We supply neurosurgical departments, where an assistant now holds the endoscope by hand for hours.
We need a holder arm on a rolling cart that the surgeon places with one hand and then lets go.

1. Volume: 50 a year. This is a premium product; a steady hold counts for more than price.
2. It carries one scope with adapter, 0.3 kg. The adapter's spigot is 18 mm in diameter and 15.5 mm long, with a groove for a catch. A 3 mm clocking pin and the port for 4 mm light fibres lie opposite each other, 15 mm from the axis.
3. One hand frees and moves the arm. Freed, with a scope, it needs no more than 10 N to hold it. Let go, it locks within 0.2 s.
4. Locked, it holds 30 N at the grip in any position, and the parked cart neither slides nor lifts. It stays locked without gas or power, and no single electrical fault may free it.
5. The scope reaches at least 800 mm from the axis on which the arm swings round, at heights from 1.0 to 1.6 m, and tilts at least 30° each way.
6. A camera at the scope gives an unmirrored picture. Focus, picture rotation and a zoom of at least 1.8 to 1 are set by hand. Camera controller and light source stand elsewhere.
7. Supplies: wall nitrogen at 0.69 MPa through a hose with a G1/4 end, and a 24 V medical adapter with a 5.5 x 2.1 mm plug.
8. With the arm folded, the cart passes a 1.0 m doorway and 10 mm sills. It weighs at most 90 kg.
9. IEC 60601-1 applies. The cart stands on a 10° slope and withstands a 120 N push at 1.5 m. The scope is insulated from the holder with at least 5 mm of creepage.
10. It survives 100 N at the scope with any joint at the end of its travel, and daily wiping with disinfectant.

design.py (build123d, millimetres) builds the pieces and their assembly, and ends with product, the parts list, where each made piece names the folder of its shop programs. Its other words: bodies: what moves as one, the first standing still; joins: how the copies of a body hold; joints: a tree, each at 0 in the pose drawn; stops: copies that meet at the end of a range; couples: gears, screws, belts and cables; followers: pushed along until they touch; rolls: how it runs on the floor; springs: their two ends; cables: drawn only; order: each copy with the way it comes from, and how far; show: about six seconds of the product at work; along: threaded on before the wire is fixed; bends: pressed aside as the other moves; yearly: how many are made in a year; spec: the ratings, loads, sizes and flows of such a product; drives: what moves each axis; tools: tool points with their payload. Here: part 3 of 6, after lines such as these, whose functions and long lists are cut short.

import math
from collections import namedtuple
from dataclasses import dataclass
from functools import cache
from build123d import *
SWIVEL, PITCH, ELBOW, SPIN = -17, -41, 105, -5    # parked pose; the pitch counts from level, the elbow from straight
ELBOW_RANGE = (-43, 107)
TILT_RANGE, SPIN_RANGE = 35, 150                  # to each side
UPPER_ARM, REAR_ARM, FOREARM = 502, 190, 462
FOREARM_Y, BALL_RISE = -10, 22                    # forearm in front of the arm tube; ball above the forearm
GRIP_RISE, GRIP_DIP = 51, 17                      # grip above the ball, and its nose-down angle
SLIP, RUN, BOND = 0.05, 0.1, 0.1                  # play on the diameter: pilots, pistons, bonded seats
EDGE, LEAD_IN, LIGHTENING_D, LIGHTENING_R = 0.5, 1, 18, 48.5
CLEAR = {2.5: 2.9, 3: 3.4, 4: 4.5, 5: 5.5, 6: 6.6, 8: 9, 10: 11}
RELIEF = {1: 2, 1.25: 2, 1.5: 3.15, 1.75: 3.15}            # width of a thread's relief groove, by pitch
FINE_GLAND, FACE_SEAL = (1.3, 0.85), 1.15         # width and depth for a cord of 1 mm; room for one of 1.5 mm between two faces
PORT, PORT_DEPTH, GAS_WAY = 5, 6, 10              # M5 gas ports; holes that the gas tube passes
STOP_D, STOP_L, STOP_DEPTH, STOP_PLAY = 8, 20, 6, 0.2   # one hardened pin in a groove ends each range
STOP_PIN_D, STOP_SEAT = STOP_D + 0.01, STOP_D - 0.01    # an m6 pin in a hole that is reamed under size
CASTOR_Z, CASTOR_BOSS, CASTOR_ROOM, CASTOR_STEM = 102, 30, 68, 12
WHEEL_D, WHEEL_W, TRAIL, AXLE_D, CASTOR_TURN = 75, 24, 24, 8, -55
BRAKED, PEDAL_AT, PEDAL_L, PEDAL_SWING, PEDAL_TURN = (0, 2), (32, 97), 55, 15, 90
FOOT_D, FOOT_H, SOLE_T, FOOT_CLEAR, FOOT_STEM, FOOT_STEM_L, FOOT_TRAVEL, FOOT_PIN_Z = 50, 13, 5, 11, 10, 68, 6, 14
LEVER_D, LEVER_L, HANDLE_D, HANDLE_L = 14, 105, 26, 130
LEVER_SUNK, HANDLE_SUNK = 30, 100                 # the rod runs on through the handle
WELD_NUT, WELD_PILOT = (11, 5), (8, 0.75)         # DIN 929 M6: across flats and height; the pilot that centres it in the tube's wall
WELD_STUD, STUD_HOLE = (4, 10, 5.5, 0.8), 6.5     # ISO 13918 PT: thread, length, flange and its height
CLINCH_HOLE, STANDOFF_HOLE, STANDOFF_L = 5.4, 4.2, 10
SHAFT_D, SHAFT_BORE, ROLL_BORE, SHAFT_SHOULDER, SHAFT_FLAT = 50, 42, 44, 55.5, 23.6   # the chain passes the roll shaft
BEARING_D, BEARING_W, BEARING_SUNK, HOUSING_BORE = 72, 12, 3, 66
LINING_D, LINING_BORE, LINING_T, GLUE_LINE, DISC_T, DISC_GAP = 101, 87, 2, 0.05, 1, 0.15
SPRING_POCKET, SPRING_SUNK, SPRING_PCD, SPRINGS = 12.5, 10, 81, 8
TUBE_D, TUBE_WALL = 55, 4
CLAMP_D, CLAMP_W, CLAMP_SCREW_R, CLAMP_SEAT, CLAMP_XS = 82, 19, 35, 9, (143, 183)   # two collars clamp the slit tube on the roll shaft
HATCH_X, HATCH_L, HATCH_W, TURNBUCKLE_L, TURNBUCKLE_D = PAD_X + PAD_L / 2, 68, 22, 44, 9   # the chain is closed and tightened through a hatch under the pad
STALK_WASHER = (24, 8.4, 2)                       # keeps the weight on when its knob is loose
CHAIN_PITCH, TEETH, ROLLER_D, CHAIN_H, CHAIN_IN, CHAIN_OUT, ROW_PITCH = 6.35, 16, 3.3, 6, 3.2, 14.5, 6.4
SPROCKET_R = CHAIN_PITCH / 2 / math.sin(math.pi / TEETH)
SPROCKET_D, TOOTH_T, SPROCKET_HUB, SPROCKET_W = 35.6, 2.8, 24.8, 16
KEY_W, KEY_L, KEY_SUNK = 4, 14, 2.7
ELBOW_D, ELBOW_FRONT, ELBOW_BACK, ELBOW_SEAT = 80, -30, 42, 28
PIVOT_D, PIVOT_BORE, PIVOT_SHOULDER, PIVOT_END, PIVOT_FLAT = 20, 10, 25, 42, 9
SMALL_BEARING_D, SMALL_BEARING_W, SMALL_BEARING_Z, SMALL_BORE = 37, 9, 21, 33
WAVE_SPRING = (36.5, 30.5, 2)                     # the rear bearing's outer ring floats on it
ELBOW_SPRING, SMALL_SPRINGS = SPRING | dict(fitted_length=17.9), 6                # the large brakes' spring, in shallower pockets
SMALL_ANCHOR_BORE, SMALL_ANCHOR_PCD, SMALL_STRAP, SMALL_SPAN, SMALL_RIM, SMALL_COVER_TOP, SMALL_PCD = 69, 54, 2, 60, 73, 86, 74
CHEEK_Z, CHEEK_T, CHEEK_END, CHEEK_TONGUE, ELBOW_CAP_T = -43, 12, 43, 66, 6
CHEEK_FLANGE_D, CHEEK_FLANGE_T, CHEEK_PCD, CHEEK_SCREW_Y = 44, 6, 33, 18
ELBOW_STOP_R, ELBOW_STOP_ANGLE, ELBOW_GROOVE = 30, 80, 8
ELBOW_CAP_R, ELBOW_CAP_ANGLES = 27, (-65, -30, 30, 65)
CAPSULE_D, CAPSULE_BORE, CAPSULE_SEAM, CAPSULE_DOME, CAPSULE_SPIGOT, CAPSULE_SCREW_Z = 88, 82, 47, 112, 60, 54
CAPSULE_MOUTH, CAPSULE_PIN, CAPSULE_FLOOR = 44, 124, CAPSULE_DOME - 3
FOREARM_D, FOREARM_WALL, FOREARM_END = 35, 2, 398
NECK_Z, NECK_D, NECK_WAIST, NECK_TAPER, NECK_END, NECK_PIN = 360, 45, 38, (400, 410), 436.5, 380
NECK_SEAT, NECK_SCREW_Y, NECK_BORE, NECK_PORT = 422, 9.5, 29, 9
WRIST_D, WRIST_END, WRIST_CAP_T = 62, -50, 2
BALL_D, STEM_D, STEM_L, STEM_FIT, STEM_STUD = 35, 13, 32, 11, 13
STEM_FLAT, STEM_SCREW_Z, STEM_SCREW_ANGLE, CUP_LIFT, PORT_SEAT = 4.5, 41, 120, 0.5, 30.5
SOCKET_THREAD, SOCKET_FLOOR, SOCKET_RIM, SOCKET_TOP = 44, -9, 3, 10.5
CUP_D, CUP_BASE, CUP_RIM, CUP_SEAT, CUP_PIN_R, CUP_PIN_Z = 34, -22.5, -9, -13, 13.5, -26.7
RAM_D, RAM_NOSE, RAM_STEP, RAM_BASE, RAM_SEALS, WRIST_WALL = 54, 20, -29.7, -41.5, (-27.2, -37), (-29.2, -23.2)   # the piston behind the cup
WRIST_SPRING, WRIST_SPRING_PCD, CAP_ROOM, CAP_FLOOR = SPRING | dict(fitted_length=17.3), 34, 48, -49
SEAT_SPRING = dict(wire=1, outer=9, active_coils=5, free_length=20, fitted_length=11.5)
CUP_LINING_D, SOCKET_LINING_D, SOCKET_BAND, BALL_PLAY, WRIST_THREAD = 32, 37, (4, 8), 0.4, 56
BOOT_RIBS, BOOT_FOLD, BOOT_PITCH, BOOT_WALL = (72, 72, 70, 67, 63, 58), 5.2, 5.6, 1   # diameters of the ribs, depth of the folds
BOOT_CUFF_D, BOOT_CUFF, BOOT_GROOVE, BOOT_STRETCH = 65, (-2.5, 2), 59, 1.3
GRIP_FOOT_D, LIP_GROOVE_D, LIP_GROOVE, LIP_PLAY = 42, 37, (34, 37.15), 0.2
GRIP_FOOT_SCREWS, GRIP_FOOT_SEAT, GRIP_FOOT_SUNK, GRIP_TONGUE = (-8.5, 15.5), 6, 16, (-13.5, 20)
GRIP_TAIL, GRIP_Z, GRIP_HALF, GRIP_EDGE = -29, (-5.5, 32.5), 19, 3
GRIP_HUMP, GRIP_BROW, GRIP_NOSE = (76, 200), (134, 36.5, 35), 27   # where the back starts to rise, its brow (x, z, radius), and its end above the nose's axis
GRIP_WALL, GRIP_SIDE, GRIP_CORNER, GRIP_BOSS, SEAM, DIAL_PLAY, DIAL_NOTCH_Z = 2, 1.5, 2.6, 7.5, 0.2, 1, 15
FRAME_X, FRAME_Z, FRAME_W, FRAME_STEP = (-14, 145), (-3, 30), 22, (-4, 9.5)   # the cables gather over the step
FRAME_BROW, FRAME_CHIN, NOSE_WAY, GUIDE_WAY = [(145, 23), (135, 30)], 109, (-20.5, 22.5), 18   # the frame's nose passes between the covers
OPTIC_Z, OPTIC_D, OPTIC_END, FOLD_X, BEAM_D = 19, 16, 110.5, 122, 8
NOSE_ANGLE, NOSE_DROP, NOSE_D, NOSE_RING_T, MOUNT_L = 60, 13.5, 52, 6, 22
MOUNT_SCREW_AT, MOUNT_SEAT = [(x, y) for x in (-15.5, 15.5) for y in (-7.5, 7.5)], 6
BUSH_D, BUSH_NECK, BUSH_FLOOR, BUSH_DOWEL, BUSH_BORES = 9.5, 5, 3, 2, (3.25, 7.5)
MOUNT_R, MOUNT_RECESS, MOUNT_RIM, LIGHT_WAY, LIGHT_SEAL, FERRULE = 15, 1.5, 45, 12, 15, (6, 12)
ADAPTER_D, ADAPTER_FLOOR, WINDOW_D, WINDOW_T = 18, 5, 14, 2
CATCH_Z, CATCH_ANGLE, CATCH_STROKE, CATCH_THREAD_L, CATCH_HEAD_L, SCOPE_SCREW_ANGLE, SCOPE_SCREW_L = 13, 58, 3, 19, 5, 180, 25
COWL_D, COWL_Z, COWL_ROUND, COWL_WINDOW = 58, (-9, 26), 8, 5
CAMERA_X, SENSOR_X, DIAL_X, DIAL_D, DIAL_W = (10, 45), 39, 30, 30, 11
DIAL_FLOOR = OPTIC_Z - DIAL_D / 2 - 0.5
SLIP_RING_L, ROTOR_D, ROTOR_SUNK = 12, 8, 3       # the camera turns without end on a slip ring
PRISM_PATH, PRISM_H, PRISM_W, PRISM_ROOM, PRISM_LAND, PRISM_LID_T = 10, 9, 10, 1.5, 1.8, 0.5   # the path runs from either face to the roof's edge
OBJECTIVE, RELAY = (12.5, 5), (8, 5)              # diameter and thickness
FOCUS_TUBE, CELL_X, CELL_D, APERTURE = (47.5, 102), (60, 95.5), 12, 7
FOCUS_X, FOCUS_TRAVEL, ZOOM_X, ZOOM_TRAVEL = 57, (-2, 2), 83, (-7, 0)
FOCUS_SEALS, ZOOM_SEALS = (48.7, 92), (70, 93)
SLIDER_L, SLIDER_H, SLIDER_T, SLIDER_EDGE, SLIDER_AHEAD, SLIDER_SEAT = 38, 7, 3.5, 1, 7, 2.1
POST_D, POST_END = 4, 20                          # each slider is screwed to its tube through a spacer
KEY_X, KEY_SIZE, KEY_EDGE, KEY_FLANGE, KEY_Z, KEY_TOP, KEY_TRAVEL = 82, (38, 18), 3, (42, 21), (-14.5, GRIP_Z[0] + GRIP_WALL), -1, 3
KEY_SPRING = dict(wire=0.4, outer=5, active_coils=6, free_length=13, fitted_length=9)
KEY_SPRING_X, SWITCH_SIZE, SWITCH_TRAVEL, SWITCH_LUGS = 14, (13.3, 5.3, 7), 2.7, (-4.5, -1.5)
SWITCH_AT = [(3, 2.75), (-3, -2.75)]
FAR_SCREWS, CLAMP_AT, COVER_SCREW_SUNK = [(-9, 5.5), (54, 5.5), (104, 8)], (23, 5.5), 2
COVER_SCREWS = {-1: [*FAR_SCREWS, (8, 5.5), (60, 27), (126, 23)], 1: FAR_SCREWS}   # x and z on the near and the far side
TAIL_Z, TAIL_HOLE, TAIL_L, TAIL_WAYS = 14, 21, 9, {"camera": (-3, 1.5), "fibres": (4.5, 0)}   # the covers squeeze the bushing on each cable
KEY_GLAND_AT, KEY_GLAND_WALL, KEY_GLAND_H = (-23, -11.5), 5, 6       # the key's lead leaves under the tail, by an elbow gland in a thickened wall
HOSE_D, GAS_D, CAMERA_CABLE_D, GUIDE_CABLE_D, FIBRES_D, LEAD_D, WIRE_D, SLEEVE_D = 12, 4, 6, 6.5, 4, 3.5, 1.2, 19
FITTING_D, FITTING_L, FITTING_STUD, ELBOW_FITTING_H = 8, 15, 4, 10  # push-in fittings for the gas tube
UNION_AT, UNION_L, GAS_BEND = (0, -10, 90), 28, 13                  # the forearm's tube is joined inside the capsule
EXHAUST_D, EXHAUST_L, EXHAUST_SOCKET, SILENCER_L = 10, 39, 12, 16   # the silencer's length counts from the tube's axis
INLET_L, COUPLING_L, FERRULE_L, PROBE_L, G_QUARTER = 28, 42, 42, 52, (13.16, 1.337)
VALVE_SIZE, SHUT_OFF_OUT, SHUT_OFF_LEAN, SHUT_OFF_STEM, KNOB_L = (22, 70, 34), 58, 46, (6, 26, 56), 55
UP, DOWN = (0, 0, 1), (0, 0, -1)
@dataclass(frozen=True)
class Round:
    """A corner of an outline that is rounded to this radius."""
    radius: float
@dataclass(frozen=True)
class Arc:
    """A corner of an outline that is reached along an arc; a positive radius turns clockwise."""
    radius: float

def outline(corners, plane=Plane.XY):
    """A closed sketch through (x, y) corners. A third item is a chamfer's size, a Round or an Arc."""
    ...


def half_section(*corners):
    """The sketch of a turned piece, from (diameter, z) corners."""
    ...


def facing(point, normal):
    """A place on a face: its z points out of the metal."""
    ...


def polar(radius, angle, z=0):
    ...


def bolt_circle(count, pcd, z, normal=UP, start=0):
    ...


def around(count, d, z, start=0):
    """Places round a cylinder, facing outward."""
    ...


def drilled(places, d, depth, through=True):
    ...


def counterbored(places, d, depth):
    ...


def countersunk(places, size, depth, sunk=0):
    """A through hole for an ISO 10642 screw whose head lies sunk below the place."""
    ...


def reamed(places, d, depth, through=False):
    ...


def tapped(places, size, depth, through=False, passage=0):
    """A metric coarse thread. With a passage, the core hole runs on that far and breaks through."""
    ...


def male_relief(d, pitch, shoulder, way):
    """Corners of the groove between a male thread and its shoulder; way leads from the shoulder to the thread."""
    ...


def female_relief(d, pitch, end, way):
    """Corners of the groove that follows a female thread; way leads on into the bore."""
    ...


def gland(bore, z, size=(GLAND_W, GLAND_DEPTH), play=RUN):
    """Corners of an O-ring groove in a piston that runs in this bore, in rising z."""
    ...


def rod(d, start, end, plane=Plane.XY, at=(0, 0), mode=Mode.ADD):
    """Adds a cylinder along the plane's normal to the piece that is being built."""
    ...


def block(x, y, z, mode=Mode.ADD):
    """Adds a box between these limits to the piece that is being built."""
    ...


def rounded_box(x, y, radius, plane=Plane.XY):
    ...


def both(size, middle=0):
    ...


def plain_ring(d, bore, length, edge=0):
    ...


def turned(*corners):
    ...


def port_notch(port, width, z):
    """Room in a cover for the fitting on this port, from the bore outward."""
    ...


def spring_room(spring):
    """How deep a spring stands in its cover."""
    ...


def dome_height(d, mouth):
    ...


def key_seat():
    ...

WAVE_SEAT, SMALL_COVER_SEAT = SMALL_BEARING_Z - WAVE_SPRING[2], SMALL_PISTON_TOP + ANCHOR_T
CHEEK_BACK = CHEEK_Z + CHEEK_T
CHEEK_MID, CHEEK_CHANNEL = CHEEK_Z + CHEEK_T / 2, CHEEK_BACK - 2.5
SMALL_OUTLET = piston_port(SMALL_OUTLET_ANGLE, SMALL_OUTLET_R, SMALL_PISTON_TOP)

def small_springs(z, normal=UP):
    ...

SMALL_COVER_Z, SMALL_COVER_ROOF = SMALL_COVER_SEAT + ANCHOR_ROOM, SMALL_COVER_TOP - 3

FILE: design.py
def make_elbow_cover():
    with BuildPart() as cover:
        revolve(half_section((26, SMALL_COVER_Z), (SMALL_ANCHOR_BORE, SMALL_COVER_Z), (SMALL_ANCHOR_BORE, SMALL_COVER_SEAT), (ELBOW_D, SMALL_COVER_SEAT, EDGE),
                             (ELBOW_D, SMALL_COVER_TOP, Round(3)), (0, SMALL_COVER_TOP), (0, SMALL_COVER_ROOF), (26, SMALL_COVER_ROOF)), Axis.Z)
        extrude(port_notch(SMALL_OUTLET, 8.6, SMALL_COVER_Z), SMALL_COVER_ROOF - SMALL_COVER_Z, mode=Mode.SUBTRACT)
        counterbored(small_springs(SMALL_COVER_Z, DOWN), SPRING_POCKET, spring_room(ELBOW_SPRING))
        counterbored(bolt_circle(2, SMALL_ANCHOR_PCD, SMALL_COVER_Z, DOWN), 7, 4)   # room for the anchor's screws
        screws = bolt_circle(6, SMALL_PCD, SMALL_COVER_TOP)
        counterbored(screws, 8, SMALL_COVER_TOP - SMALL_RIM)
        drilled(screws, CLEAR[3], SMALL_COVER_TOP - SMALL_COVER_SEAT)
    return cover.part


def cap_screws(z):
    return [facing(polar(ELBOW_CAP_R, angle, z), DOWN) for angle in ELBOW_CAP_ANGLES]


def make_cheek():
    r, half = ELBOW_D / 2, CHEEK_TONGUE / 2
    touch = math.atan2(half, CHEEK_END) + math.acos(r / math.hypot(half, CHEEK_END))
    x, y = r * math.cos(touch), r * math.sin(touch)
    with BuildPart() as cheek:
        extrude(outline([(CHEEK_END, -half), (CHEEK_END, half), (x, y), (-r, 0, Arc(-r)), (x, -y, Arc(-r))], Plane.XY.offset(CHEEK_Z)), CHEEK_T, dir=UP)
        rod(CHEEK_FLANGE_D, CHEEK_BACK - CHEEK_FLANGE_T, CHEEK_BACK, mode=Mode.SUBTRACT)
        with BuildSketch(Plane.XY.offset(CHEEK_Z)):   # the gas tube's channel
            Circle(9)
            with Locations((16, 0)):
                SlotCenterToCenter(32, 7)
        extrude(amount=CHEEK_CHANNEL - CHEEK_Z, mode=Mode.SUBTRACT)
        drilled(bolt_circle(6, CHEEK_PCD, CHEEK_Z, DOWN, 30), CLEAR[4], CHEEK_T - CHEEK_FLANGE_T)
        tapped(cap_screws(CHEEK_Z), 3, 7)
        reamed([facing(polar(ELBOW_STOP_R, ELBOW_STOP_ANGLE, CHEEK_BACK), UP)], STOP_SEAT, CHEEK_T, through=True)
        tapped([facing((CHEEK_END, y, CHEEK_MID), (1, 0, 0)) for y in (-CHEEK_SCREW_Y, CHEEK_SCREW_Y)], 6, 13.5)
        drilled([facing((CHEEK_END, 0, CHEEK_MID), (1, 0, 0))], 6, CHEEK_END - 32)
    return cheek.part


def make_elbow_cap():
    face = CHEEK_Z - ELBOW_CAP_T
    with BuildPart() as cap:
        revolve(half_section((0, face), (ELBOW_D - 2, face, Round(2)), (ELBOW_D - 2, CHEEK_Z), (46, CHEEK_Z), (46, face + 1.5), (0, face + 1.5)), Axis.Z)
        countersunk(cap_screws(face), 3, ELBOW_CAP_T)
    return cap.part


# ---------------------------------------------------------------- forearm and wrist

CHEEK_LINE = CHEEK_MID - FOREARM_Y


def make_capsule_base():
    with BuildPart() as base:
        revolve(half_section((0, CHEEK_END), (CAPSULE_D, CHEEK_END, LEAD_IN), (CAPSULE_D, CAPSULE_SEAM, 0.3), (CAPSULE_BORE - SLIP, CAPSULE_SEAM),
                             (CAPSULE_BORE - SLIP, CAPSULE_SPIGOT, LEAD_IN), (0, CAPSULE_SPIGOT)), Axis.Z)
        screws = [facing((x, CHEEK_LINE, CAPSULE_SPIGOT), UP) for x in (-CHEEK_SCREW_Y, CHEEK_SCREW_Y)]
        drilled(screws, CLEAR[6], CAPSULE_SPIGOT - CHEEK_END)
        counterbored(screws, 11, CAPSULE_SPIGOT - CHEEK_END - 8)
        drilled([facing((0, CHEEK_LINE, CAPSULE_SPIGOT), UP)], 8, CAPSULE_SPIGOT - CHEEK_END)
        tapped(around(3, CAPSULE_BORE, CAPSULE_SCREW_Z, 90), 4, 9)
    return base.part


def make_capsule():
    mouth, seat = CAPSULE_DOME + dome_height(CAPSULE_D, CAPSULE_MOUTH), FOREARM_D + BOND
    with BuildPart() as capsule:
        revolve(half_section((CAPSULE_BORE, CAPSULE_SEAM, 0.3), (CAPSULE_D, CAPSULE_SEAM, 0.3), (CAPSULE_D, CAPSULE_DOME), (CAPSULE_MOUTH, mouth, Arc(-CAPSULE_D / 2)),
                             (seat, mouth, EDGE), (seat, CAPSULE_DOME), (30, CAPSULE_DOME), (30, CAPSULE_FLOOR), (CAPSULE_BORE, CAPSULE_FLOOR, Round(3))), Axis.Z)
        drilled(bolt_circle(6, 57, CAPSULE_FLOOR, DOWN), LIGHTENING_D, 20, through=False)   # lightening
        countersunk(around(3, CAPSULE_D, CAPSULE_SCREW_Z, 90), 4, (CAPSULE_D - CAPSULE_BORE) / 2 + 0.5, sunk=0.2)
        reamed(around(1, CAPSULE_D, CAPSULE_PIN, 90), 4, (CAPSULE_D - seat) / 2 + 0.5, through=True)
    return capsule.part


def make_forearm_tube():
    with BuildPart() as tube:
        add(plain_ring(FOREARM_D, FOREARM_D - 2 * FOREARM_WALL, FOREARM_END - CAPSULE_DOME))
        reamed([around(1, FOREARM_D, z - CAPSULE_DOME, 90)[0] for z in (CAPSULE_PIN, NECK_PIN)], 4, FOREARM_WALL + 1, through=True)
    return tube.part

def make_wrist_neck():
    seat = FOREARM_D + BOND
    with BuildPart() as neck:
        revolve(half_section((seat, NECK_Z, EDGE), (NECK_D, NECK_Z, Round(2)), (NECK_D, NECK_TAPER[0], Round(8)), (NECK_WAIST, NECK_TAPER[1], Round(8)), (NECK_WAIST, NECK_END),
                             (NECK_PORT, NECK_END), (NECK_PORT, NECK_SEAT), (NECK_BORE, NECK_SEAT), (NECK_BORE, FOREARM_END), (seat, FOREARM_END)), Axis.Z)
        rod(WRIST_D, -NECK_D, NECK_D, Plane.YZ, (0, FOREARM), Mode.SUBTRACT)
        drilled([facing((0, y, NECK_END), UP) for y in (-NECK_SCREW_Y, NECK_SCREW_Y)], CLEAR[4], NECK_END - NECK_SEAT)
        reamed(around(1, NECK_D, NECK_PIN, 90), 4, (NECK_D - seat) / 2 + 0.5, through=True)
    return neck.part


CAP_FACE = RAM_BASE - CUP_LIFT


def make_wrist_housing():
    with BuildPart() as housing:
        revolve(half_section((WRIST_THREAD, WRIST_END), (WRIST_D, WRIST_END, LEAD_IN), (WRIST_D, BOOT_CUFF[0], 0.3), (BOOT_GROOVE, BOOT_CUFF[0]), (BOOT_GROOVE, 0),
                             (SOCKET_THREAD, 0), *female_relief(SOCKET_THREAD, 1, SOCKET_FLOOR + RELIEF[1], -1),
                             (CUP_D, SOCKET_FLOOR, EDGE), (CUP_D, WRIST_WALL[1]), (RAM_NOSE, WRIST_WALL[1], 0.3), (RAM_NOSE, WRIST_WALL[0], EDGE),
                             (RAM_D, WRIST_WALL[0]), (RAM_D, CAP_FACE, EDGE),
                             *female_relief(WRIST_THREAD, 1, CAP_FACE - RELIEF[1], 1)[::-1]), Axis.Z)
        tapped([facing((-WRIST_D / 2, y, -BALL_RISE), (-1, 0, 0)) for y in (-NECK_SCREW_Y, NECK_SCREW_Y)], 4, 8.5)
        counterbored([facing((-WRIST_D / 2, 0, -BALL_RISE), (-1, 0, 0))], FITTING_D + 0.5, WRIST_D / 2 - PORT_SEAT)   # a flat for the fitting's gasket
        tapped([facing((-PORT_SEAT, 0, -BALL_RISE), (-1, 0, 0))], PORT, 7.5)
        drilled([facing((-23, 0, WRIST_WALL[0]), DOWN)], 2.5, -WRIST_WALL[0] - BALL_RISE, through=False)   # from the port to the chamber
        reamed([facing((CUP_PIN_R, 0, WRIST_WALL[1]), UP)], 3, WRIST_WALL[1] - CUP_PIN_Z)
    return housing.part


def make_wrist_cap():
    face = WRIST_END - WRIST_CAP_T
    with BuildPart() as cap:
        revolve(half_section((0, face), (WRIST_D - 2, face, LEAD_IN), (WRIST_D - 2, WRIST_END), *male_relief(WRIST_THREAD, 1, WRIST_END, 1),
                             (WRIST_THREAD, CAP_FACE, EDGE), (CAP_ROOM, CAP_FACE, 0.3), (CAP_ROOM, CAP_FLOOR), (0, CAP_FLOOR)), Axis.Z)
        drilled(bolt_circle(2, 40, face, DOWN), 3, CAP_FLOOR - face)   # for a pin spanner; they also vent the springs' room
    return cap.part


def ball_width(z, d=BALL_D):
    return 2 * math.sqrt(d ** 2 / 4 - z ** 2)


def wrist_springs(z, normal):
    return bolt_circle(3, WRIST_SPRING_PCD, z, normal, 90)


def make_wrist_piston():
    pocket, floor = SEAT_SPRING["outer"] + 0.5, CUP_BASE - SEAT_SPRING["fitted_length"]
    with BuildPart() as piston:
        revolve(half_section((0, RAM_BASE), (RAM_D - RUN, RAM_BASE, EDGE), *gland(RAM_D, RAM_SEALS[1]), (RAM_D - RUN, RAM_STEP, EDGE), (RAM_NOSE - RUN, RAM_STEP),
                             *gland(RAM_NOSE, RAM_SEALS[0]), (RAM_NOSE - RUN, CUP_BASE, EDGE), (pocket, CUP_BASE), (pocket, floor), (0, floor)), Axis.Z)
        counterbored(wrist_springs(RAM_BASE, DOWN), SPRING_POCKET, CAP_FLOOR + WRIST_SPRING["fitted_length"] - RAM_BASE)
    return piston.part


def make_wrist_cup():
    seat, step, floor = CUP_LINING_D + BOND, CUP_SEAT - 2.5, -BALL_D / 2 - 1
    with BuildPart() as cup:
        revolve(half_section((0, CUP_BASE), (CUP_D - RUN, CUP_BASE, EDGE), (CUP_D - RUN, CUP_RIM, 0.3), (seat, CUP_RIM), (seat, CUP_SEAT),
                             (24, CUP_SEAT), (24, step), (18, step), (18, floor), (0, floor)), Axis.Z)
        reamed([facing((CUP_PIN_R, 0, CUP_BASE), DOWN)], 3 + RUN, 4.5)
    return cup.part


def ball_lining(d, low, high):
    """A ring of the brakes' friction material that fits the ball between two heights."""
    return turned((ball_width(low), low, Arc(BALL_D / 2)), (d, low), (d, high), (ball_width(high), high))


def make_cup_lining():
    return ball_lining(CUP_LINING_D, CUP_SEAT, CUP_RIM)


def make_socket_lining():
    return ball_lining(SOCKET_LINING_D, *SOCKET_BAND)


def make_wrist_socket():
    d, seat, roof = BALL_D + BALL_PLAY, SOCKET_LINING_D + BOND, SOCKET_BAND[1]
    rim = math.radians(TILT_RANGE) + math.asin(STEM_D / d)   # the stem meets the rim at full tilt
    rim_d, rim_z = d * math.sin(rim), d / 2 * math.cos(rim)
    mouth = rim_d + 2 * (SOCKET_TOP - rim_z) * math.tan(math.radians(TILT_RANGE))
    with BuildPart() as socket:
        revolve(half_section((seat, SOCKET_FLOOR + 1, EDGE), (SOCKET_THREAD, SOCKET_FLOOR + 1, EDGE), *male_relief(SOCKET_THREAD, 1, 0, -1)[::-1], (WRIST_D, 0, 0.3),
                             (WRIST_D, SOCKET_RIM), (mouth + 4, SOCKET_TOP), (mouth, SOCKET_TOP), (rim_d, rim_z), (ball_width(roof, d), roof), (seat, roof)), Axis.Z)
        counterbored(bolt_circle(2, 50, SOCKET_TOP), 4, SOCKET_TOP - 2)   # for a pin spanner
    return socket.part


def make_wrist_ball():
    r, end = BALL_D / 2, STEM_L + STEM_STUD
    with BuildPart() as ball:
        revolve(half_section((0, -r), (BALL_D, 0, Arc(-r)), (STEM_D, ball_width(STEM_D / 2) / 2, Arc(-r)), (STEM_D, STEM_L), (STEM_FIT - SLIP, STEM_L),
                             (STEM_FIT - SLIP, end, EDGE), (0, end)), Axis.Z)
        block(both(STEM_D), (STEM_FLAT, STEM_D), both(5.6, STEM_SCREW_Z), Mode.SUBTRACT)   # the grip's set screw bears in this notch
    return ball.part


def boot_folds(inset):
    """Corners of the ribs from the cuff upward, on the outside or, a wall further in, on the inside."""
    crest, root = (BOOT_PITCH / 2 + BOOT_WALL) / 2 - inset, (BOOT_PITCH / 2 - BOOT_WALL) / 2 + inset
    corners = []
    for k, d in enumerate(BOOT_RIBS):
        z = BOOT_CUFF[1] + inset + k * BOOT_PITCH
        waist = (d + BOOT_RIBS[k - 1]) / 2 - 2 * (BOOT_FOLD + inset)
        corners += [(waist, z - 2 * root, Round(root)), (waist, z, Round(root))] * (k > 0)
        corners += [(d - 2 * inset, z, Round(crest)), (d - 2 * inset, z + 2 * crest, Round(crest))]
    return corners


def make_boot():
    (low, high), cuff, lip = BOOT_CUFF, WRIST_D - BOOT_STRETCH, BOOT_GROOVE - BOOT_STRETCH
    outside, inside = boot_folds(0), boot_folds(BOOT_WALL)
    bore, neck, (under, over) = LIP_GROOVE_D + 2 * LIP_PLAY, GRIP_FOOT_D + 1, LIP_GROOVE
    return turned((lip, low), (BOOT_CUFF_D, low), (BOOT_CUFF_D, high), *outside, (neck + 3, outside[-1][1]), (neck + 3, over - LIP_PLAY / 2, Round(2)),
                  (bore, over - LIP_PLAY / 2), (bore, under + LIP_PLAY / 2), (neck, under + LIP_PLAY / 2), (neck, inside[-1][1]), *inside[::-1], (cuff, inside[0][1]), (cuff, 0), (lip, 0))


# ---------------------------------------------------------------- grip

ON_STEM = Pos(0, 0, GRIP_RISE) * Rot(0, GRIP_DIP, 0)
NOSE_SEAT = Pos(FOLD_X, 0, OPTIC_Z) * Rot(0, 90 + NOSE_ANGLE, 0) * Pos(0, 0, NOSE_DROP)
FOOT_TOP, FOOT_SHOULDER, KEY_ROOF = GRIP_RISE + 2, GRIP_Z[0] - SEAM, KEY_TOP + KEY_TRAVEL


def make_grip_foot():
    under, over = LIP_GROOVE
    with BuildPart() as foot:
        revolve(half_section((STEM_FIT, STEM_L, 0.3), (GRIP_FOOT_D, STEM_L, LEAD_IN), (GRIP_FOOT_D, under), (LIP_GROOVE_D, under), (LIP_GROOVE_D, over),
                             (GRIP_FOOT_D, over), (GRIP_FOOT_D, FOOT_TOP), (STEM_FIT, FOOT_TOP)), Axis.Z)
        shoulder = Plane(ON_STEM * Pos(0, 0, FOOT_SHOULDER))
        split(bisect_by=shoulder, keep=Keep.BOTTOM)
        extrude(rounded_box(GRIP_TONGUE, both(FRAME_W), 4, shoulder), FRAME_Z[0] - FOOT_SHOULDER, dir=shoulder.z_dir)   # it passes between the covers
        rod(STEM_FIT, over, FOOT_TOP, mode=Mode.SUBTRACT)
        tapped(around(1, GRIP_FOOT_D, STEM_SCREW_Z, STEM_SCREW_ANGLE), 5, GRIP_FOOT_D / 2 - STEM_FLAT + 0.2, through=True)
        screws = [ON_STEM * facing((x, 0, FRAME_Z[0] - GRIP_FOOT_SEAT - GRIP_FOOT_SUNK), DOWN) for x in GRIP_FOOT_SCREWS]
        counterbored(screws, 7.5, GRIP_FOOT_SUNK)
        drilled(screws, CLEAR[4], GRIP_FOOT_SEAT + GRIP_FOOT_SUNK)
    return foot.part


def slider_slot(x, travel, width, side, start):
    with BuildSketch(Plane((x + sum(travel) / 2, side * start, OPTIC_Z), x_dir=(1, 0, 0), z_dir=(0, side, 0))) as slot:
        SlotCenterToCenter(travel[1] - travel[0], width)
    return slot.sketch


SLIDERS = {-1: (ZOOM_X, tuple(map(sum, zip(ZOOM_TRAVEL, FOCUS_TRAVEL)))), 1: (FOCUS_X, FOCUS_TRAVEL)}   # the zoom cell rides in the focus tube
FOLD = Pos(FOLD_X, 0, OPTIC_Z) * Rot(0, NOSE_ANGLE / 2, 0)   # x runs along the prism's roof edge, z away from the glass
KEY_SPRING_DEPTH = KEY_SPRING["fitted_length"] - KEY_TRAVEL


def prism_section(y, room=0, land=0):
    """The prism from the side. With room it is the pocket, on one wall of which the prism stands; with a land too, the lid."""
    slope, corner = math.radians(NOSE_ANGLE / 2), [Round(2.6 + land)] * bool(room)
    levels = (-PRISM_H - GLUE_LINE * bool(room) - land, room + land)
    half = [((PRISM_PATH + room + land) / math.cos(slope) + z * math.tan(slope), z, *corner) for z in levels]
    return outline(half + [(-x, *rest) for x, *rest in half[::-1]], Plane.XZ.offset(-y))


def make_grip_frame():
    with BuildPart() as frame:
        (rear, front), (low, high) = FRAME_X, FRAME_Z
        extrude(outline([(rear, low), (front, low), *FRAME_BROW, (rear, high)], Plane.XZ), FRAME_W / 2, both=True)
        split(bisect_by=Plane(NOSE_SEAT), keep=Keep.BOTTOM)
        block((FRAME_X[0], FRAME_STEP[0]), both(FRAME_W), (FRAME_STEP[1], FRAME_Z[1]), Mode.SUBTRACT)
        extrude(FOLD * prism_section(-PRISM_W / 2, PRISM_ROOM), FRAME_W, dir=(0, 1, 0), mode=Mode.SUBTRACT)
        block((DIAL_X - 0.1, DIAL_X + DIAL_W + FACE_SEAL), both(FRAME_W), (DIAL_FLOOR, FRAME_Z[1]), Mode.SUBTRACT)
        block((KEY_X - KEY_FLANGE[0] / 2 - 0.3, FRAME_CHIN), both(FRAME_W), (low, KEY_ROOF), Mode.SUBTRACT)
        block(both(SWITCH_SIZE[0] + 2 * SWITCH_AT[0][0] + 0.2, KEY_X), both(FRAME_W), (KEY_ROOF, KEY_ROOF + SWITCH_SIZE[2]), Mode.SUBTRACT)
        reamed([facing((FRAME_STEP[0], 0, OPTIC_Z), (-1, 0, 0))], OPTIC_D, OPTIC_END - FRAME_STEP[0])
        tapped([facing((FRAME_STEP[0] + SLIP_RING_L / 2, 0, FRAME_Z[1]), UP)], 3, FRAME_Z[1] - OPTIC_Z - OPTIC_D / 2 + 0.5, through=True)
        drilled([NOSE_SEAT], BEAM_D, NOSE_DROP - PRISM_PATH - PRISM_ROOM + 1)
        reamed([NOSE_SEAT * Pos(xy) for xy in MOUNT_SCREW_AT], BUSH_NECK, BUSH_DOWEL)
        tapped([NOSE_SEAT * Pos(xy) for xy in MOUNT_SCREW_AT], 3, 8.5)
        for side, (x, travel) in SLIDERS.items():
            extrude(slider_slot(x, travel, POST_D + RUN, side, 4), FRAME_W / 2, mode=Mode.SUBTRACT)
            tapped([facing((x, side * FRAME_W / 2, z), (0, side, 0)) for x, z in COVER_SCREWS[side]], 2.5, 5)
        tapped([facing((CLAMP_AT[0], -FRAME_W / 2, CLAMP_AT[1]), (0, -1, 0))], 4, 9.5)
        tapped([facing((x, 0, FRAME_Z[0]), DOWN) for x in GRIP_FOOT_SCREWS], 4, 8)
        counterbored([facing((KEY_X + x, 0, KEY_ROOF), DOWN) for x in (-KEY_SPRING_X, KEY_SPRING_X)], 5.5, KEY_SPRING_DEPTH)
    return frame.part


def make_prism_lid():
    with BuildPart() as lid:
        extrude(Rot(-90, 0, 0) * prism_section(0, PRISM_ROOM, PRISM_LAND), PRISM_LID_T, dir=UP)
    return lid.part


NOSE_FACE = Plane(NOSE_SEAT * Pos(0, 0, -SEAM))   # the covers end here; x runs down the face


def grip_side(y=0):
    """The covers as seen from the side."""
    (low, high), slope = GRIP_Z, math.radians(90 - NOSE_ANGLE)
    chin, brow = (NOSE_FACE.from_local_coords((x, 0, 0)) for x in ((NOSE_FACE.origin.Z - low) / math.sin(slope), -GRIP_NOSE))
    corner = Round(GRIP_WALL + GRIP_CORNER)
    return outline([(GRIP_TAIL, low, corner), (chin.X, low, corner), (brow.X, brow.Z, corner), (*GRIP_BROW[:2], Round(GRIP_BROW[2])),
                    (GRIP_HUMP[0], high, Round(GRIP_HUMP[1])), (GRIP_TAIL, high, corner)], Plane.XZ.offset(-y))


def dial_notch(wall, y):
    return rounded_box(both(DIAL_W + 2 * (DIAL_PLAY + wall), DIAL_X + DIAL_W / 2), (DIAL_NOTCH_Z - wall, 2 * GRIP_Z[1]), GRIP_CORNER + wall, Plane.XZ.offset(-y))


def cover_room(side, *islands):
    """A cover's pocket as seen from the side, round these islands; its corners suit the cutter."""
    with BuildSketch(Plane.XZ) as room:
        add(Plane.XZ.to_local_coords(grip_side()))
        offset(amount=-GRIP_WALL)
        if side < 0:
            low, high, end = GRIP_Z[0], GRIP_Z[0] + KEY_GLAND_WALL, KEY_GLAND_AT[0] + 4
            add(outline([(GRIP_TAIL, low), (end + KEY_GLAND_WALL, low), (end, high, Round(2)), (GRIP_TAIL, high)]), mode=Mode.SUBTRACT)
        for island in islands:
            add(Plane.XZ.to_local_coords(island), mode=Mode.SUBTRACT)
        fillet(sharp_corners(room.face().outer_wire()), GRIP_CORNER)
    return room.sketch


def sharp_corners(wire):
    edges = wire.order_edges()
    return [wire.vertices().sort_by_distance(after @ 0)[0] for before, after in zip(edges[-1:] + edges[:-1], edges) if (before % 1).get_angle(after % 0) > 5]


def grip_cover(side):
    floor, boss, across = GRIP_HALF - GRIP_SIDE, FRAME_W / 2, (0, side, 0)
    places = [*COVER_SCREWS[side], *[CLAMP_AT] * (side < 0)]
    with BuildSketch(Plane.XZ) as bosses:
        with Locations(*places):
            Circle(GRIP_BOSS / 2)

    def notch(x, depth, z, place=Pos()):
        add(place * Solid.make_box(x[1] - x[0], 2 * depth, z[1] - z[0], Plane((x[0], -depth, z[0]))), mode=Mode.SUBTRACT)

    with BuildPart() as cover:
        extrude(grip_side(side * SEAM / 2), GRIP_HALF - SEAM / 2, dir=across)
        fillet(cover.edges().group_by(Axis.Y)[-(side > 0)], GRIP_EDGE)
        extrude(cover_room(side), boss, dir=across, mode=Mode.SUBTRACT)
        extrude(cover_room(side, bosses.sketch, dial_notch(GRIP_SIDE, 0)), floor, dir=across, mode=Mode.SUBTRACT)
        extrude(dial_notch(0, 0), GRIP_HALF, dir=across, mode=Mode.SUBTRACT)
        notch(both(DIAL_W + 2 * DIAL_PLAY, DIAL_X + DIAL_W / 2), DIAL_D / 2 + SEAM, (DIAL_NOTCH_Z - GRIP_CORNER, OPTIC_Z))
        notch(both(KEY_SIZE[0] + 0.6, KEY_X), KEY_SIZE[1] / 2 + 0.3, (KEY_Z[0], KEY_TOP))
        notch((GRIP_TONGUE[0] - SEAM, GRIP_TONGUE[1] + SEAM), boss + SEAM, (KEY_Z[0], KEY_TOP))
        notch(both(4 * GRIP_WALL, GRIP_TAIL), TAIL_HOLE / 2, both(TAIL_HOLE, TAIL_Z))
        notch(NOSE_WAY, boss, (-GRIP_WALL - EDGE, 1), NOSE_FACE.location)
        if side > 0:   # room for the light guide and the prism's lid
            notch(both(GUIDE_WAY), floor, (-GRIP_WALL - EDGE, 1), NOSE_FACE.location)
        extrude(slider_slot(*SLIDERS[side], POST_D + 1, side, floor - 1), GRIP_HALF, mode=Mode.SUBTRACT)
        screws = [facing((x, side * GRIP_HALF, z), across) for x, z in COVER_SCREWS[side]]
        drilled(screws, CLEAR[2.5], GRIP_HALF - boss)
        counterbored(screws, 5, COVER_SCREW_SUNK)
        if side < 0:
            drilled([facing((CLAMP_AT[0], -GRIP_HALF, CLAMP_AT[1]), across)], CLEAR[4], GRIP_HALF - boss)
            tapped([facing((*KEY_GLAND_AT, GRIP_Z[0]), DOWN)], 6, KEY_GLAND_WALL, through=True)
    return cover.part


def make_near_cover():
    return grip_cover(-1)


def make_far_cover():
    return grip_cover(1)


def nose_holes(z, depth):
    reamed([facing((*xy, z), UP) for xy in MOUNT_SCREW_AT], BUSH_NECK, depth, through=True)


def make_nose_ring():
    top = NOSE_RING_T
    with BuildPart() as ring:
        revolve(half_section((LIGHT_SEAL, 0), (NOSE_D, 0, Round(1.5)), (NOSE_D, top, EDGE), (LIGHT_SEAL, top), (LIGHT_SEAL, top - FACE_SEAL),
                             (LIGHT_WAY, top - FACE_SEAL), (LIGHT_WAY, FACE_SEAL), (LIGHT_SEAL, FACE_SEAL)), Axis.Z)
        nose_holes(top, top)
        drilled([facing((0, MOUNT_R, top), UP)], FERRULE[0] + 0.5, top)
    return ring.part


MOUNT_FACE, BUSH_Z = MOUNT_L - MOUNT_RECESS, MOUNT_SEAT - BUSH_FLOOR
FERRULE_Z = MOUNT_FACE - FERRULE[1] / 2


def make_scope_mount():
    with BuildPart() as mount:
        revolve(half_section((LIGHT_WAY, 0), (NOSE_D, 0, EDGE), (NOSE_D, MOUNT_L, Round(2.5)), (MOUNT_RIM, MOUNT_L, EDGE), (MOUNT_RIM, MOUNT_FACE), (ADAPTER_D, MOUNT_FACE, EDGE),
                             (ADAPTER_D, ADAPTER_FLOOR), (WINDOW_D + BOND, ADAPTER_FLOOR), (WINDOW_D + BOND, ADAPTER_FLOOR - WINDOW_T), (LIGHT_WAY, ADAPTER_FLOOR - WINDOW_T)), Axis.Z)
        counterbored([facing((*xy, MOUNT_FACE), UP) for xy in MOUNT_SCREW_AT], BUSH_D, MOUNT_FACE - BUSH_Z)
        nose_holes(BUSH_Z, BUSH_Z)
        drilled([facing((0, MOUNT_R, MOUNT_FACE), UP)], FERRULE[0] + RUN, MOUNT_FACE)
        reamed([facing((0, -MOUNT_R, MOUNT_FACE), UP)], 3, 6)
        tapped(around(1, NOSE_D, FERRULE_Z, 90), 3, (NOSE_D - FERRULE[0]) / 2 - MOUNT_R + 0.5, through=True)
        for size, angle in ((4, SCOPE_SCREW_ANGLE), (6, CATCH_ANGLE)):
            tapped(around(1, NOSE_D, CATCH_Z, angle), size, (NOSE_D - ADAPTER_D) / 2 + 1, through=True)
    return mount.part


def make_nose_collar():
    (back, front), bore, gap = COWL_Z, NOSE_D + RUN, 2 * (GRIP_HALF + SEAM)
    with BuildPart() as collar:
        revolve(half_section((gap - 2, back), (COWL_D, back, Round(COWL_ROUND)), (COWL_D, front, Round(1.5)), (bore, front, 0.3), (bore, -SEAM), (gap - 2, -SEAM)), Axis.Z)
        block(both(COWL_D), both(gap), (back, 0), Mode.SUBTRACT)
        block((-COWL_D, -COWL_WINDOW), both(COWL_D), (-SEAM, NOSE_RING_T), Mode.SUBTRACT)
        for size, z, angle in ((4, CATCH_Z, SCOPE_SCREW_ANGLE), (6, CATCH_Z, CATCH_ANGLE), (3, FERRULE_Z, 90)):
            drilled(around(1, COWL_D, NOSE_RING_T + z, angle), CLEAR[size], (COWL_D - NOSE_D) / 2 + 1)
    return collar.part


def make_mount_bush():   # of the nose ring's laminate; the two keep the scope 6 mm of creepage from all other metal
    d, neck, low, (bore, cup) = BUSH_D - RUN, BUSH_NECK - SLIP, -NOSE_RING_T - BUSH_DOWEL, BUSH_BORES
    return turned((bore, low), (neck, low, 0.2), (neck, BUSH_Z), (d, BUSH_Z), (d, MOUNT_FACE), (cup, MOUNT_FACE), (cup, MOUNT_SEAT), (bore, MOUNT_SEAT))


def fine_glands(bore, starts):
    return [corner for z in starts for corner in gland(bore, z, FINE_GLAND, SLIP)]


def make_focus_tube():   # z runs as the grip's x
    d, (rear, front), seat = OPTIC_D - SLIP, FOCUS_TUBE, OBJECTIVE[0] + BOND
    with BuildPart() as tube:
        revolve(half_section((CELL_D, rear, 0.3), (d, rear, 0.3), *fine_glands(OPTIC_D, FOCUS_SEALS), (d, front, 0.3), (seat, front),
                             (seat, front - OBJECTIVE[1] + 1), (CELL_D, front - OBJECTIVE[1] + 1)), Axis.Z)
        with BuildSketch(Plane((0, -CELL_D / 4, ZOOM_X + sum(ZOOM_TRAVEL) / 2), x_dir=UP, z_dir=(0, -1, 0))):   # its ends stop the zoom
            SlotCenterToCenter(ZOOM_TRAVEL[1] - ZOOM_TRAVEL[0], POST_D + RUN)
        extrude(amount=OPTIC_D / 2, mode=Mode.SUBTRACT)
        tapped(around(1, OPTIC_D, FOCUS_X, 90), 2.5, (OPTIC_D - CELL_D) / 2 + 0.5, through=True)
    return tube.part


def make_lens_cell():   # z runs as the grip's x
    d, (rear, front), seat = CELL_D - SLIP, CELL_X, RELAY[0] + BOND
    with BuildPart() as cell:
        revolve(half_section((seat, rear), (d, rear, 0.3), *fine_glands(CELL_D, ZOOM_SEALS), (d, front, 0.3), (APERTURE, front),
                             (APERTURE, rear + RELAY[1]), (seat, rear + RELAY[1])), Axis.Z)
        tapped(around(1, CELL_D, ZOOM_X, -90), 2.5, (CELL_D - APERTURE) / 2 + 0.5, through=True)
    return cell.part


def make_slider():
    with BuildPart() as slider:
        with BuildSketch():
            with Locations((SLIDER_AHEAD, 0)):
                SlotOverall(SLIDER_L, SLIDER_H)
        extrude(amount=SLIDER_T)
        fillet(slider.edges().group_by(Axis.Z)[-1], SLIDER_EDGE)
        drilled([facing((0, 0, SLIDER_T), UP)], CLEAR[2.5], SLIDER_T)
        counterbored([facing((0, 0, SLIDER_T), UP)], 4.9, SLIDER_T - SLIDER_SEAT)
    return slider.part


def make_dial():
    with BuildPart() as dial:
        add(plain_ring(DIAL_D, OPTIC_D, DIAL_W, EDGE))
        tapped(around(1, DIAL_D, DIAL_W / 2, 180), 3, (DIAL_D - OPTIC_D) / 2 + 0.5, through=True)
    return dial.part


def make_release_key():
    with BuildPart() as key:
        extrude(rounded_box(both(KEY_SIZE[0]), both(KEY_SIZE[1]), 5, Plane.XY.offset(KEY_Z[0])), KEY_Z[1] - KEY_Z[0], dir=UP)
        fillet(key.edges().group_by(Axis.Z)[0], KEY_EDGE)
        extrude(rounded_box(both(KEY_FLANGE[0]), both(KEY_FLANGE[1]), 1, Plane.XY.offset(KEY_Z[1])), KEY_TOP - KEY_Z[1], dir=UP)
    return key.part


# ---------------------------------------------------------------- standard parts

STANDARD = {
    "Pillar bolt": "ISO4762 M10x30", "Pillar washer": "ISO7089 M10", "Lock screw": "ISO4762 M5x35", "Lock cap screw": "ISO10642 M3x16", "Cam pin": "ISO2338 4x30",
    "Lever screw": "ISO4026 M5x5", "Foot pin": "ISO2338 4x16", "Lead gland": "GLAND M12", "Gland nut": "ISO4035 M12x1.5",
    "Cover washer": "ISO7089 M4", "Cover nut": "ISO4032 M4", "Clinch nut": "CLINCH M4", "Panel screw": "ISO7380 M4x8", "Box screw": "ISO7380 M5x8", "Standoff": "STANDOFF M3x10", "Board screw": "ISO7380 M3x6",
    "Supply jack": "JACK 5.5x2.1", "Jack nut": "ISO4035 M8x1", "Inlet nut": "ISO4035 M12", "Peg screw": "ISO7380 M8x16", "Head screw": "ISO10642 M6x16", "Tie screw": "ISO4762 M8x35",
    "Carrier screw": "ISO4762 M8x30", "Flange screw": "ISO4762 M6x20", "Clamp screw": "ISO4762 M8x20", "Anchor screw": "ISO4762 M4x8", "Tube screw": "ISO7380 M4x6",
    "Brake screw": "ISO4762 M4x55", "Plate screw": "ISO4762 M3x20", "Nose seal": "ORING 72x2", "Piston seal": "ORING 100x2", "Screw plug": "ISO4026 M5x6", "Collar screw": "ISO4762 M8x30",
    "Core screw": "ISO4762 M5x20", "Stalk screw": "ISO4762 M8x16", "Sleeve screw": "ISO4026 M5x12", "Tube pin": "ISO2338 5x6", "Short screw": "ISO4762 M4x12", "Pad screw": "ISO4762 M4x12",
    "Plug screw": "ISO4762 M5x60", "Elbow anchor screw": "ISO4762 M3x6", "Elbow screw": "ISO4762 M3x40", "Elbow nose seal": "ORING 25x2",
    "Elbow piston seal": "ORING 64x2", "Cap screw": "ISO10642 M3x12", "Capsule screw": "ISO10642 M4x10", "Capsule pin": "ISO2338 4x26",
    "Neck pin": "ISO2338 4x6", "Neck screw": "ISO4762 M4x16", "Cup pin": "ISO2338 3x8", "Cup nose seal": "ORING 16x2", "Cup seal": "ORING 50x2",
    "Cover screw": "ISO7380 M2.5x10", "Mount screw": "ISO4762 M3x20", "Slider screw": "ISO7380 M2.5x18", "Dial ring": "ORING 16x1.5",
    "Dial screw": "ISO4026 M3x6", "Ring screw": "ISO4026 M3x3", "Scope pin": "ISO2338 3x10", "Stem screw": "ISO4026 M5x12", "Mount washer": "ISO7089 M3",
    "Ferrule screw": "ISO4026 M3x8", "Focus screw": "ISO7380 M2.5x16", "Mount seal": "ORING 12x1.5", "Focus seal": "ORING 14x1", "Zoom seal": "ORING 10x1"}
CAP_HEADS = {3: (5.5, 2.5), 4: (7, 3), 5: (8.5, 4), 6: (10, 5), 8: (13, 6), 10: (16, 8)}            # diameter and key
BUTTON_HEADS = {2.5: (4.7, 1.4, 1.5), 3: (5.7, 1.65, 2), 4: (7.6, 2.2, 2.5), 5: (9.5, 2.75, 3), 8: (14, 4.4, 5)}   # diameter, height and key
WASHERS = {3: (7, 3.2, 0.5), 4: (9, 4.3, 0.8), 10: (20, 10.5, 2)}
NUTS = {4: (7, 3.2), 8: (13, 4), 12: (18, 6)}                                                       # across flats and height; the larger two are thin nuts


def hexagon(across, z):
    with BuildSketch(Plane.XY.offset(z)) as sketch:
        RegularPolygon(across / 2, 6, major_radius=False)
    return sketch.sketch


def hex_nut(d, across, high):
    with BuildPart() as nut:
        extrude(hexagon(across, 0), high)
        rod(d, 0, high, mode=Mode.SUBTRACT)
    return nut.part


def socket_screw(d, length, head, top, key):
    with BuildPart() as screw:
        revolve(half_section((0, -length), (d, -length, 0.1 * d), *head, (0, top)), Axis.Z)
        extrude(hexagon(key, top), -0.6 * key, mode=Mode.SUBTRACT)
    return screw.part


@cache
def standard(name):
    """The standard part of this name, built from its designation."""
    kind, size = STANDARD[name].split()
    d, length = ([float(n) for n in size.lstrip("M").split("x")] + [0])[:2]
    if kind == "ISO4762":
        head, key = CAP_HEADS[d]
        return socket_screw(d, length, [(d, 0), (head, 0), (head, d, 0.09 * d)], d, key)
    if kind == "ISO7380":
        head, high, key = BUTTON_HEADS[d]
        return socket_screw(d, length, [(d, 0), (head, 0), (head, 0.15 * high), (1.25 * key, high, Arc(-0.6 * head))], high, key)
    if kind == "ISO10642":
        return socket_screw(d, length, [(d, -0.62 * d), (2.24 * d, 0)], 0, round(0.65 * d * 2) / 2)
    if kind == "ISO4026":
        return socket_screw(d, length, [(d, 0)], 0, d / 2)
    if kind == "ISO2338":
        return turned((0, 0), (d, 0, 0.1 * d), (d, length, 0.1 * d), (0, length))
    if kind == "ISO7089":
        return plain_ring(*WASHERS[d])
    if kind == "CLINCH":
        return turned((d, -0.9), (CLINCH_HOLE, -0.9), (CLINCH_HOLE, 0), (7.9, 0), (7.9, 2), (d, 2))
    if kind == "STANDOFF":
        return plain_ring(STANDOFF_HOLE, d, length)
    if kind == "JACK":
        return turned((0, -13), (6.5, -13), (6.5, -8), (8, -8), (8, 0), (10, 0), (10, 2), (d, 2), (d, -8), (0, -8))
    if kind in ("ISO4032", "ISO4035"):
        return hex_nut(d, *NUTS[d])
    with BuildPart() as part:
        if kind == "ORING":
            Torus((d + length) / 2, length / 2)
        else:
            extrude(hexagon(15, 0), 3.5)
            add(turned((0, -8), (d, -8), (d, 5.5), (16.8, 5.5), (16.8, 16), (d, 22, Arc(-9)), (0, 22)))
            rod(6.5, -8, 22, mode=Mode.SUBTRACT)
    return part.part


# ---------------------------------------------------------------- bought units

def outer_ring(d, race, width):
    """With the balls and shields, which lie a little behind the faces."""
    return turned((race + RUN, 0.3), (d - 7, 0.3), (d - 7, 0), (d, 0, 0.3), (d, width, 0.3), (d - 7, width), (d - 7, width - 0.3), (race + RUN, width - 0.3))


def make_main_bearing_inner():
    return plain_ring(57, SHAFT_D, BEARING_W, 0.3)


def make_main_bearing_outer():
    return outer_ring(BEARING_D, 57, BEARING_W)


def make_pivot_bearing_inner():
    return plain_ring(25.5, PIVOT_D, SMALL_BEARING_W, 0.3)


def make_pivot_bearing_outer():
    return outer_ring(SMALL_BEARING_D, 25.5, SMALL_BEARING_W)


def make_locknut():   # KM4
    with BuildPart() as nut:
        add(turned((PIVOT_D, 0), (26, 0), (32, 1.7), (32, 6, EDGE), (PIVOT_D, 6)))
        with PolarLocations(16, 4):
            Box(4, 4, 12, mode=Mode.SUBTRACT)
    return nut.part


def make_wave_spring():
    return plain_ring(*WAVE_SPRING)


def make_stop_pin():
    return turned((0, 0), (STOP_PIN_D, 0, EDGE), (STOP_PIN_D, STOP_L, EDGE), (0, STOP_L))


def make_weld_nut():
    with BuildPart() as nut:
        add(hex_nut(6, *WELD_NUT))
        with Locations((0, 0, -WELD_PILOT[1])):
            add(plain_ring(WELD_PILOT[0] - RUN, CLEAR[6], WELD_PILOT[1]))
    return nut.part


def make_weld_stud():
    d, length, flange, high = WELD_STUD
    return turned((0, 0), (flange, 0), (flange, high), (d, high), (d, length, 0.4), (0, length))


def make_stalk_washer():
    return plain_ring(*STALK_WASHER)


CLAMP_SCREW = facing((CLAMP_SEAT, -CLAMP_SCREW_R, CLAMP_W / 2), (1, 0, 0))


def make_tube_clamp():
    with BuildPart() as clamp:
        add(plain_ring(CLAMP_D, TUBE_D, CLAMP_W, EDGE))
        block(both(2), (-CLAMP_D, 0), (0, CLAMP_W), Mode.SUBTRACT)
        for d, start, end in ((8, -CLAMP_D, -CLAMP_SEAT), (CLEAR[8], -CLAMP_SEAT, 0), (13.5, 0, CLAMP_D)):
            rod(d, start, end, Plane(CLAMP_SCREW), mode=Mode.SUBTRACT)
    return clamp.part


def make_shaft_key():   # DIN 6885 A
    with BuildPart() as key:
        extrude(key_seat(), KEY_W)
    return key.part


CHAIN_SPAN = REAR_ARM + UPPER_ARM

def make_chain():
    with BuildPart() as chain:
        with BuildSketch():
            with Locations((CHAIN_SPAN / 2, 0)):
                SlotCenterToCenter(CHAIN_SPAN, 2 * SPROCKET_R + CHAIN_H)
                SlotCenterToCenter(CHAIN_SPAN, 2 * SPROCKET_R - CHAIN_H, mode=Mode.SUBTRACT)
        extrude(amount=CHAIN_OUT / 2, both=True)
        for x in (0, CHAIN_SPAN):
            for row in both(ROW_PITCH):
                rod(SPROCKET_D + 0.4, *both(CHAIN_IN, row), at=(x, 0), mode=Mode.SUBTRACT)
        # The turnbuckle travels 43 mm and never reaches a sprocket. At the middle of the elbow's range it lies in the middle of the hatch.
        travelled = math.radians(ELBOW - sum(ELBOW_RANGE) / 2) * SPROCKET_R
        rod(TURNBUCKLE_D, *both(TURNBUCKLE_L, REAR_ARM + HATCH_X - travelled), Plane.YZ, (-SPROCKET_R, 0))
    return chain.part


CASTOR_RACE = CASTOR_Z - 10


def make_castor_stem():
    return turned((0, CASTOR_RACE), (48, CASTOR_RACE), (48, CASTOR_RACE + 4, Round(2)), (26, CASTOR_RACE + 4), (26, CASTOR_Z), (CASTOR_STEM, CASTOR_Z),
                  (CASTOR_STEM, CASTOR_Z + 18, LEAD_IN), (0, CASTOR_Z + 18))


def make_castor_fork():
    axle, crown, gap = (TRAIL, WHEEL_D / 2), CASTOR_RACE - 12, WHEEL_W + 1
    with BuildPart() as fork:
        side = [(-20, crown + 1), (-14, crown - 20, Round(20)), (TRAIL - 5, axle[1] - 12, Round(8)), (TRAIL + 15, axle[1] - 6, Round(8)), (20, crown + 1)]
        extrude(outline(side, Plane.XZ), gap / 2 + 3, both=True)
        block(both(200), both(gap), (0, crown), Mode.SUBTRACT)
        revolve(half_section((0, crown), (52, crown), (52, CASTOR_RACE - 0.1, Round(3)), (0, CASTOR_RACE - 0.1)), Axis.Z)
        rod(AXLE_D, *both(gap), Plane.XZ, axle)
        for side in (-1, 1):
            rod(14, *both(3, side * (gap / 2 + 4.5)), Plane.XZ, axle)
    return fork.part


def make_braked_stem():   # it is shimmed so that its pedal points back
    (x, z), gap = PEDAL_AT, WHEEL_W + 1
    rest = Vector(8, -3.5).rotate(Axis.Z, -PEDAL_SWING)
    with BuildPart() as stem:
        add(make_castor_stem())
        for side in (-1, 1):
            block((10, x + 10), both(3, side * (gap + 3) / 2), (CASTOR_RACE, z + 4))
            block((x - 4, x + 10), both(3, side * (gap + 3) / 2), (z - 8, CASTOR_RACE))
        rod(4, *both(gap), Plane.XZ, PEDAL_AT)
        rod(3, *both(gap), Plane.XZ, (x + rest.X, z + rest.Y))
    return stem.part


def make_castor_pedal():   # trodden down, it drives a pin through the stem onto swivel and tyre; that and its catch lie inside
    with BuildPart() as pedal:
        extrude(rounded_box((0, PEDAL_L), both(4), 1.5, Plane.XZ), WHEEL_W / 2, both=True)
        rod(7, *both(WHEEL_W), Plane.XZ)
        rod(4 + RUN, *both(WHEEL_W), Plane.XZ, mode=Mode.SUBTRACT)
    return pedal.part


def make_castor_wheel():
    w, bore = WHEEL_W / 2, AXLE_D + RUN
    half = [(bore, w), (20, w), (24, w - 3), (54, w - 3), (58, w), (WHEEL_D, w, Round(7))]
    return turned(*half, *[(d, -z, *rest) for d, z, *rest in half[::-1]])


def make_foot_sole():
    return turned((0, 0), (FOOT_D, 0, LEAD_IN), (FOOT_D, SOLE_T), (0, SOLE_T))


def make_lever_handle():
    bore = LEVER_D + BOND
    return turned((bore, 0), (HANDLE_D - 6, 0, LEAD_IN), (HANDLE_D, HANDLE_L, Round(3)), (0, HANDLE_L), (0, HANDLE_SUNK), (bore, HANDLE_SUNK))


def make_hole_plug():
    return turned((13, -10), (16.2, -10, EDGE), (16.2, 0, EDGE), (0, 0), (0, -1.5), (13, -1.5))


def thumb_screw(d, length, head, high, flutes):
    with BuildPart() as screw:
        revolve(half_section((0, -length), (d, -length, 0.1 * d), (d, 0), (head, 0, EDGE), (head, high, Round(high / 5)), (0, high)), Axis.Z)
        with PolarLocations(0.55 * head, flutes):
            Cylinder(0.08 * head, 2 * high, mode=Mode.SUBTRACT)
    return screw.part


def make_weight_knob():
    return thumb_screw(8, KNOB_L, 25, 9, 18)


def make_scope_screw():
    return thumb_screw(4, SCOPE_SCREW_L, 10, 5, 10)


def make_catch_body():
    return turned((3 + RUN, -CATCH_THREAD_L), (6, -CATCH_THREAD_L, EDGE), (6, 0), (9, 0), (9, CATCH_HEAD_L, EDGE), (3 + RUN, CATCH_HEAD_L))


def make_catch_pin():   # its spring lies inside; the adapter's spigot pushes its cone aside, and the knob draws it out of the groove
    tip = (ADAPTER_D - COWL_D) / 2 - CATCH_STROKE
    return turned((0, tip), (3, tip, 0.8), (3, CATCH_HEAD_L), (7, CATCH_HEAD_L), (7, CATCH_HEAD_L + 3), (11, CATCH_HEAD_L + 4), (11, CATCH_HEAD_L + 7, Round(1)), (0, CATCH_HEAD_L + 7))


def make_guide_ferrule():   # it comes on the finished guide, whose fibres are bonded in it and polished flush
    return plain_ring(FERRULE[0], FIBRES_D, FERRULE[1])


def make_drape_screw():
    return thumb_screw(4, 16, 12, 8, 12)


def make_straight_fitting():
    return turned((2.5, -FITTING_STUD), (PORT, -FITTING_STUD), (PORT, 0), (FITTING_D, 0), (FITTING_D, FITTING_L, EDGE), (GAS_D, FITTING_L), (GAS_D, 2), (2.5, 2))


def make_elbow_fitting():   # its outlet swivels and points to -y
    with BuildPart() as fitting:
        rod(PORT, -FITTING_STUD, 0)
        rod(FITTING_D, 0, ELBOW_FITTING_H + FITTING_D / 2)
        rod(FITTING_D - 0.4, 0, FITTING_L, Plane.XZ, (0, ELBOW_FITTING_H))
        rod(2.5, -FITTING_STUD, ELBOW_FITTING_H, mode=Mode.SUBTRACT)
        rod(GAS_D, -2, FITTING_L, Plane.XZ, (0, ELBOW_FITTING_H), Mode.SUBTRACT)
    return fitting.part


def make_tube_union():
    half = [(2.5, 1), (GAS_D, 1), (GAS_D, UNION_L / 2), (FITTING_D + 1, UNION_L / 2, EDGE)]
    return turned(*half, *[(d, -z, *rest) for d, z, *rest in half[::-1]])


def make_exhaust_valve():   # the gas passes along z, and leaves by the silencer on x
    half = [(2.5, EXHAUST_L / 2 - EXHAUST_SOCKET), (GAS_D, EXHAUST_L / 2 - EXHAUST_SOCKET), (GAS_D, EXHAUST_L / 2), (EXHAUST_D, EXHAUST_L / 2, EDGE)]
    with BuildPart() as valve:
        revolve(half_section(*half, *[(d, -z, *rest) for d, z, *rest in half[::-1]]), Axis.Z)
        rod(EXHAUST_D - 1, GAS_D / 2, SILENCER_L, Plane.YZ)
    return valve.part


# On the panels z points away from the sheet, and y up.

def make_gas_inlet():
    with BuildPart() as inlet:
        extrude(hexagon(20, 0), INLET_L)
        rod(12, -10, 0)
        rod(FITTING_D, -22, 0, Plane.XZ, (0, 10))
        rod(G_QUARTER[0], INLET_L - 12, INLET_L, mode=Mode.SUBTRACT)
        rod(6, 7, INLET_L, mode=Mode.SUBTRACT)
        rod(GAS_D, -22, 0, Plane.XZ, (0, 10), Mode.SUBTRACT)
    return inlet.part


def make_hose_coupling():
    return turned((6, -10), (G_QUARTER[0], -10, LEAD_IN), (G_QUARTER[0], 0), (19, 0, LEAD_IN), (19, 22, LEAD_IN), (14, 22), (14, COUPLING_L), (HOSE_D, COUPLING_L),
                  (HOSE_D, COUPLING_L + 12), (6, COUPLING_L + 12))


def make_hose_ferrule():
    return plain_ring(18, HOSE_D, FERRULE_L, 1)


def make_wall_probe():
    return turned((5, -PROBE_L), (9, -PROBE_L, LEAD_IN), (9, -36), (7, -35), (7, -31), (11, -30), (11, -12), (15, -12), (15, 0), (HOSE_D, 0), (HOSE_D, 12), (5, 12))
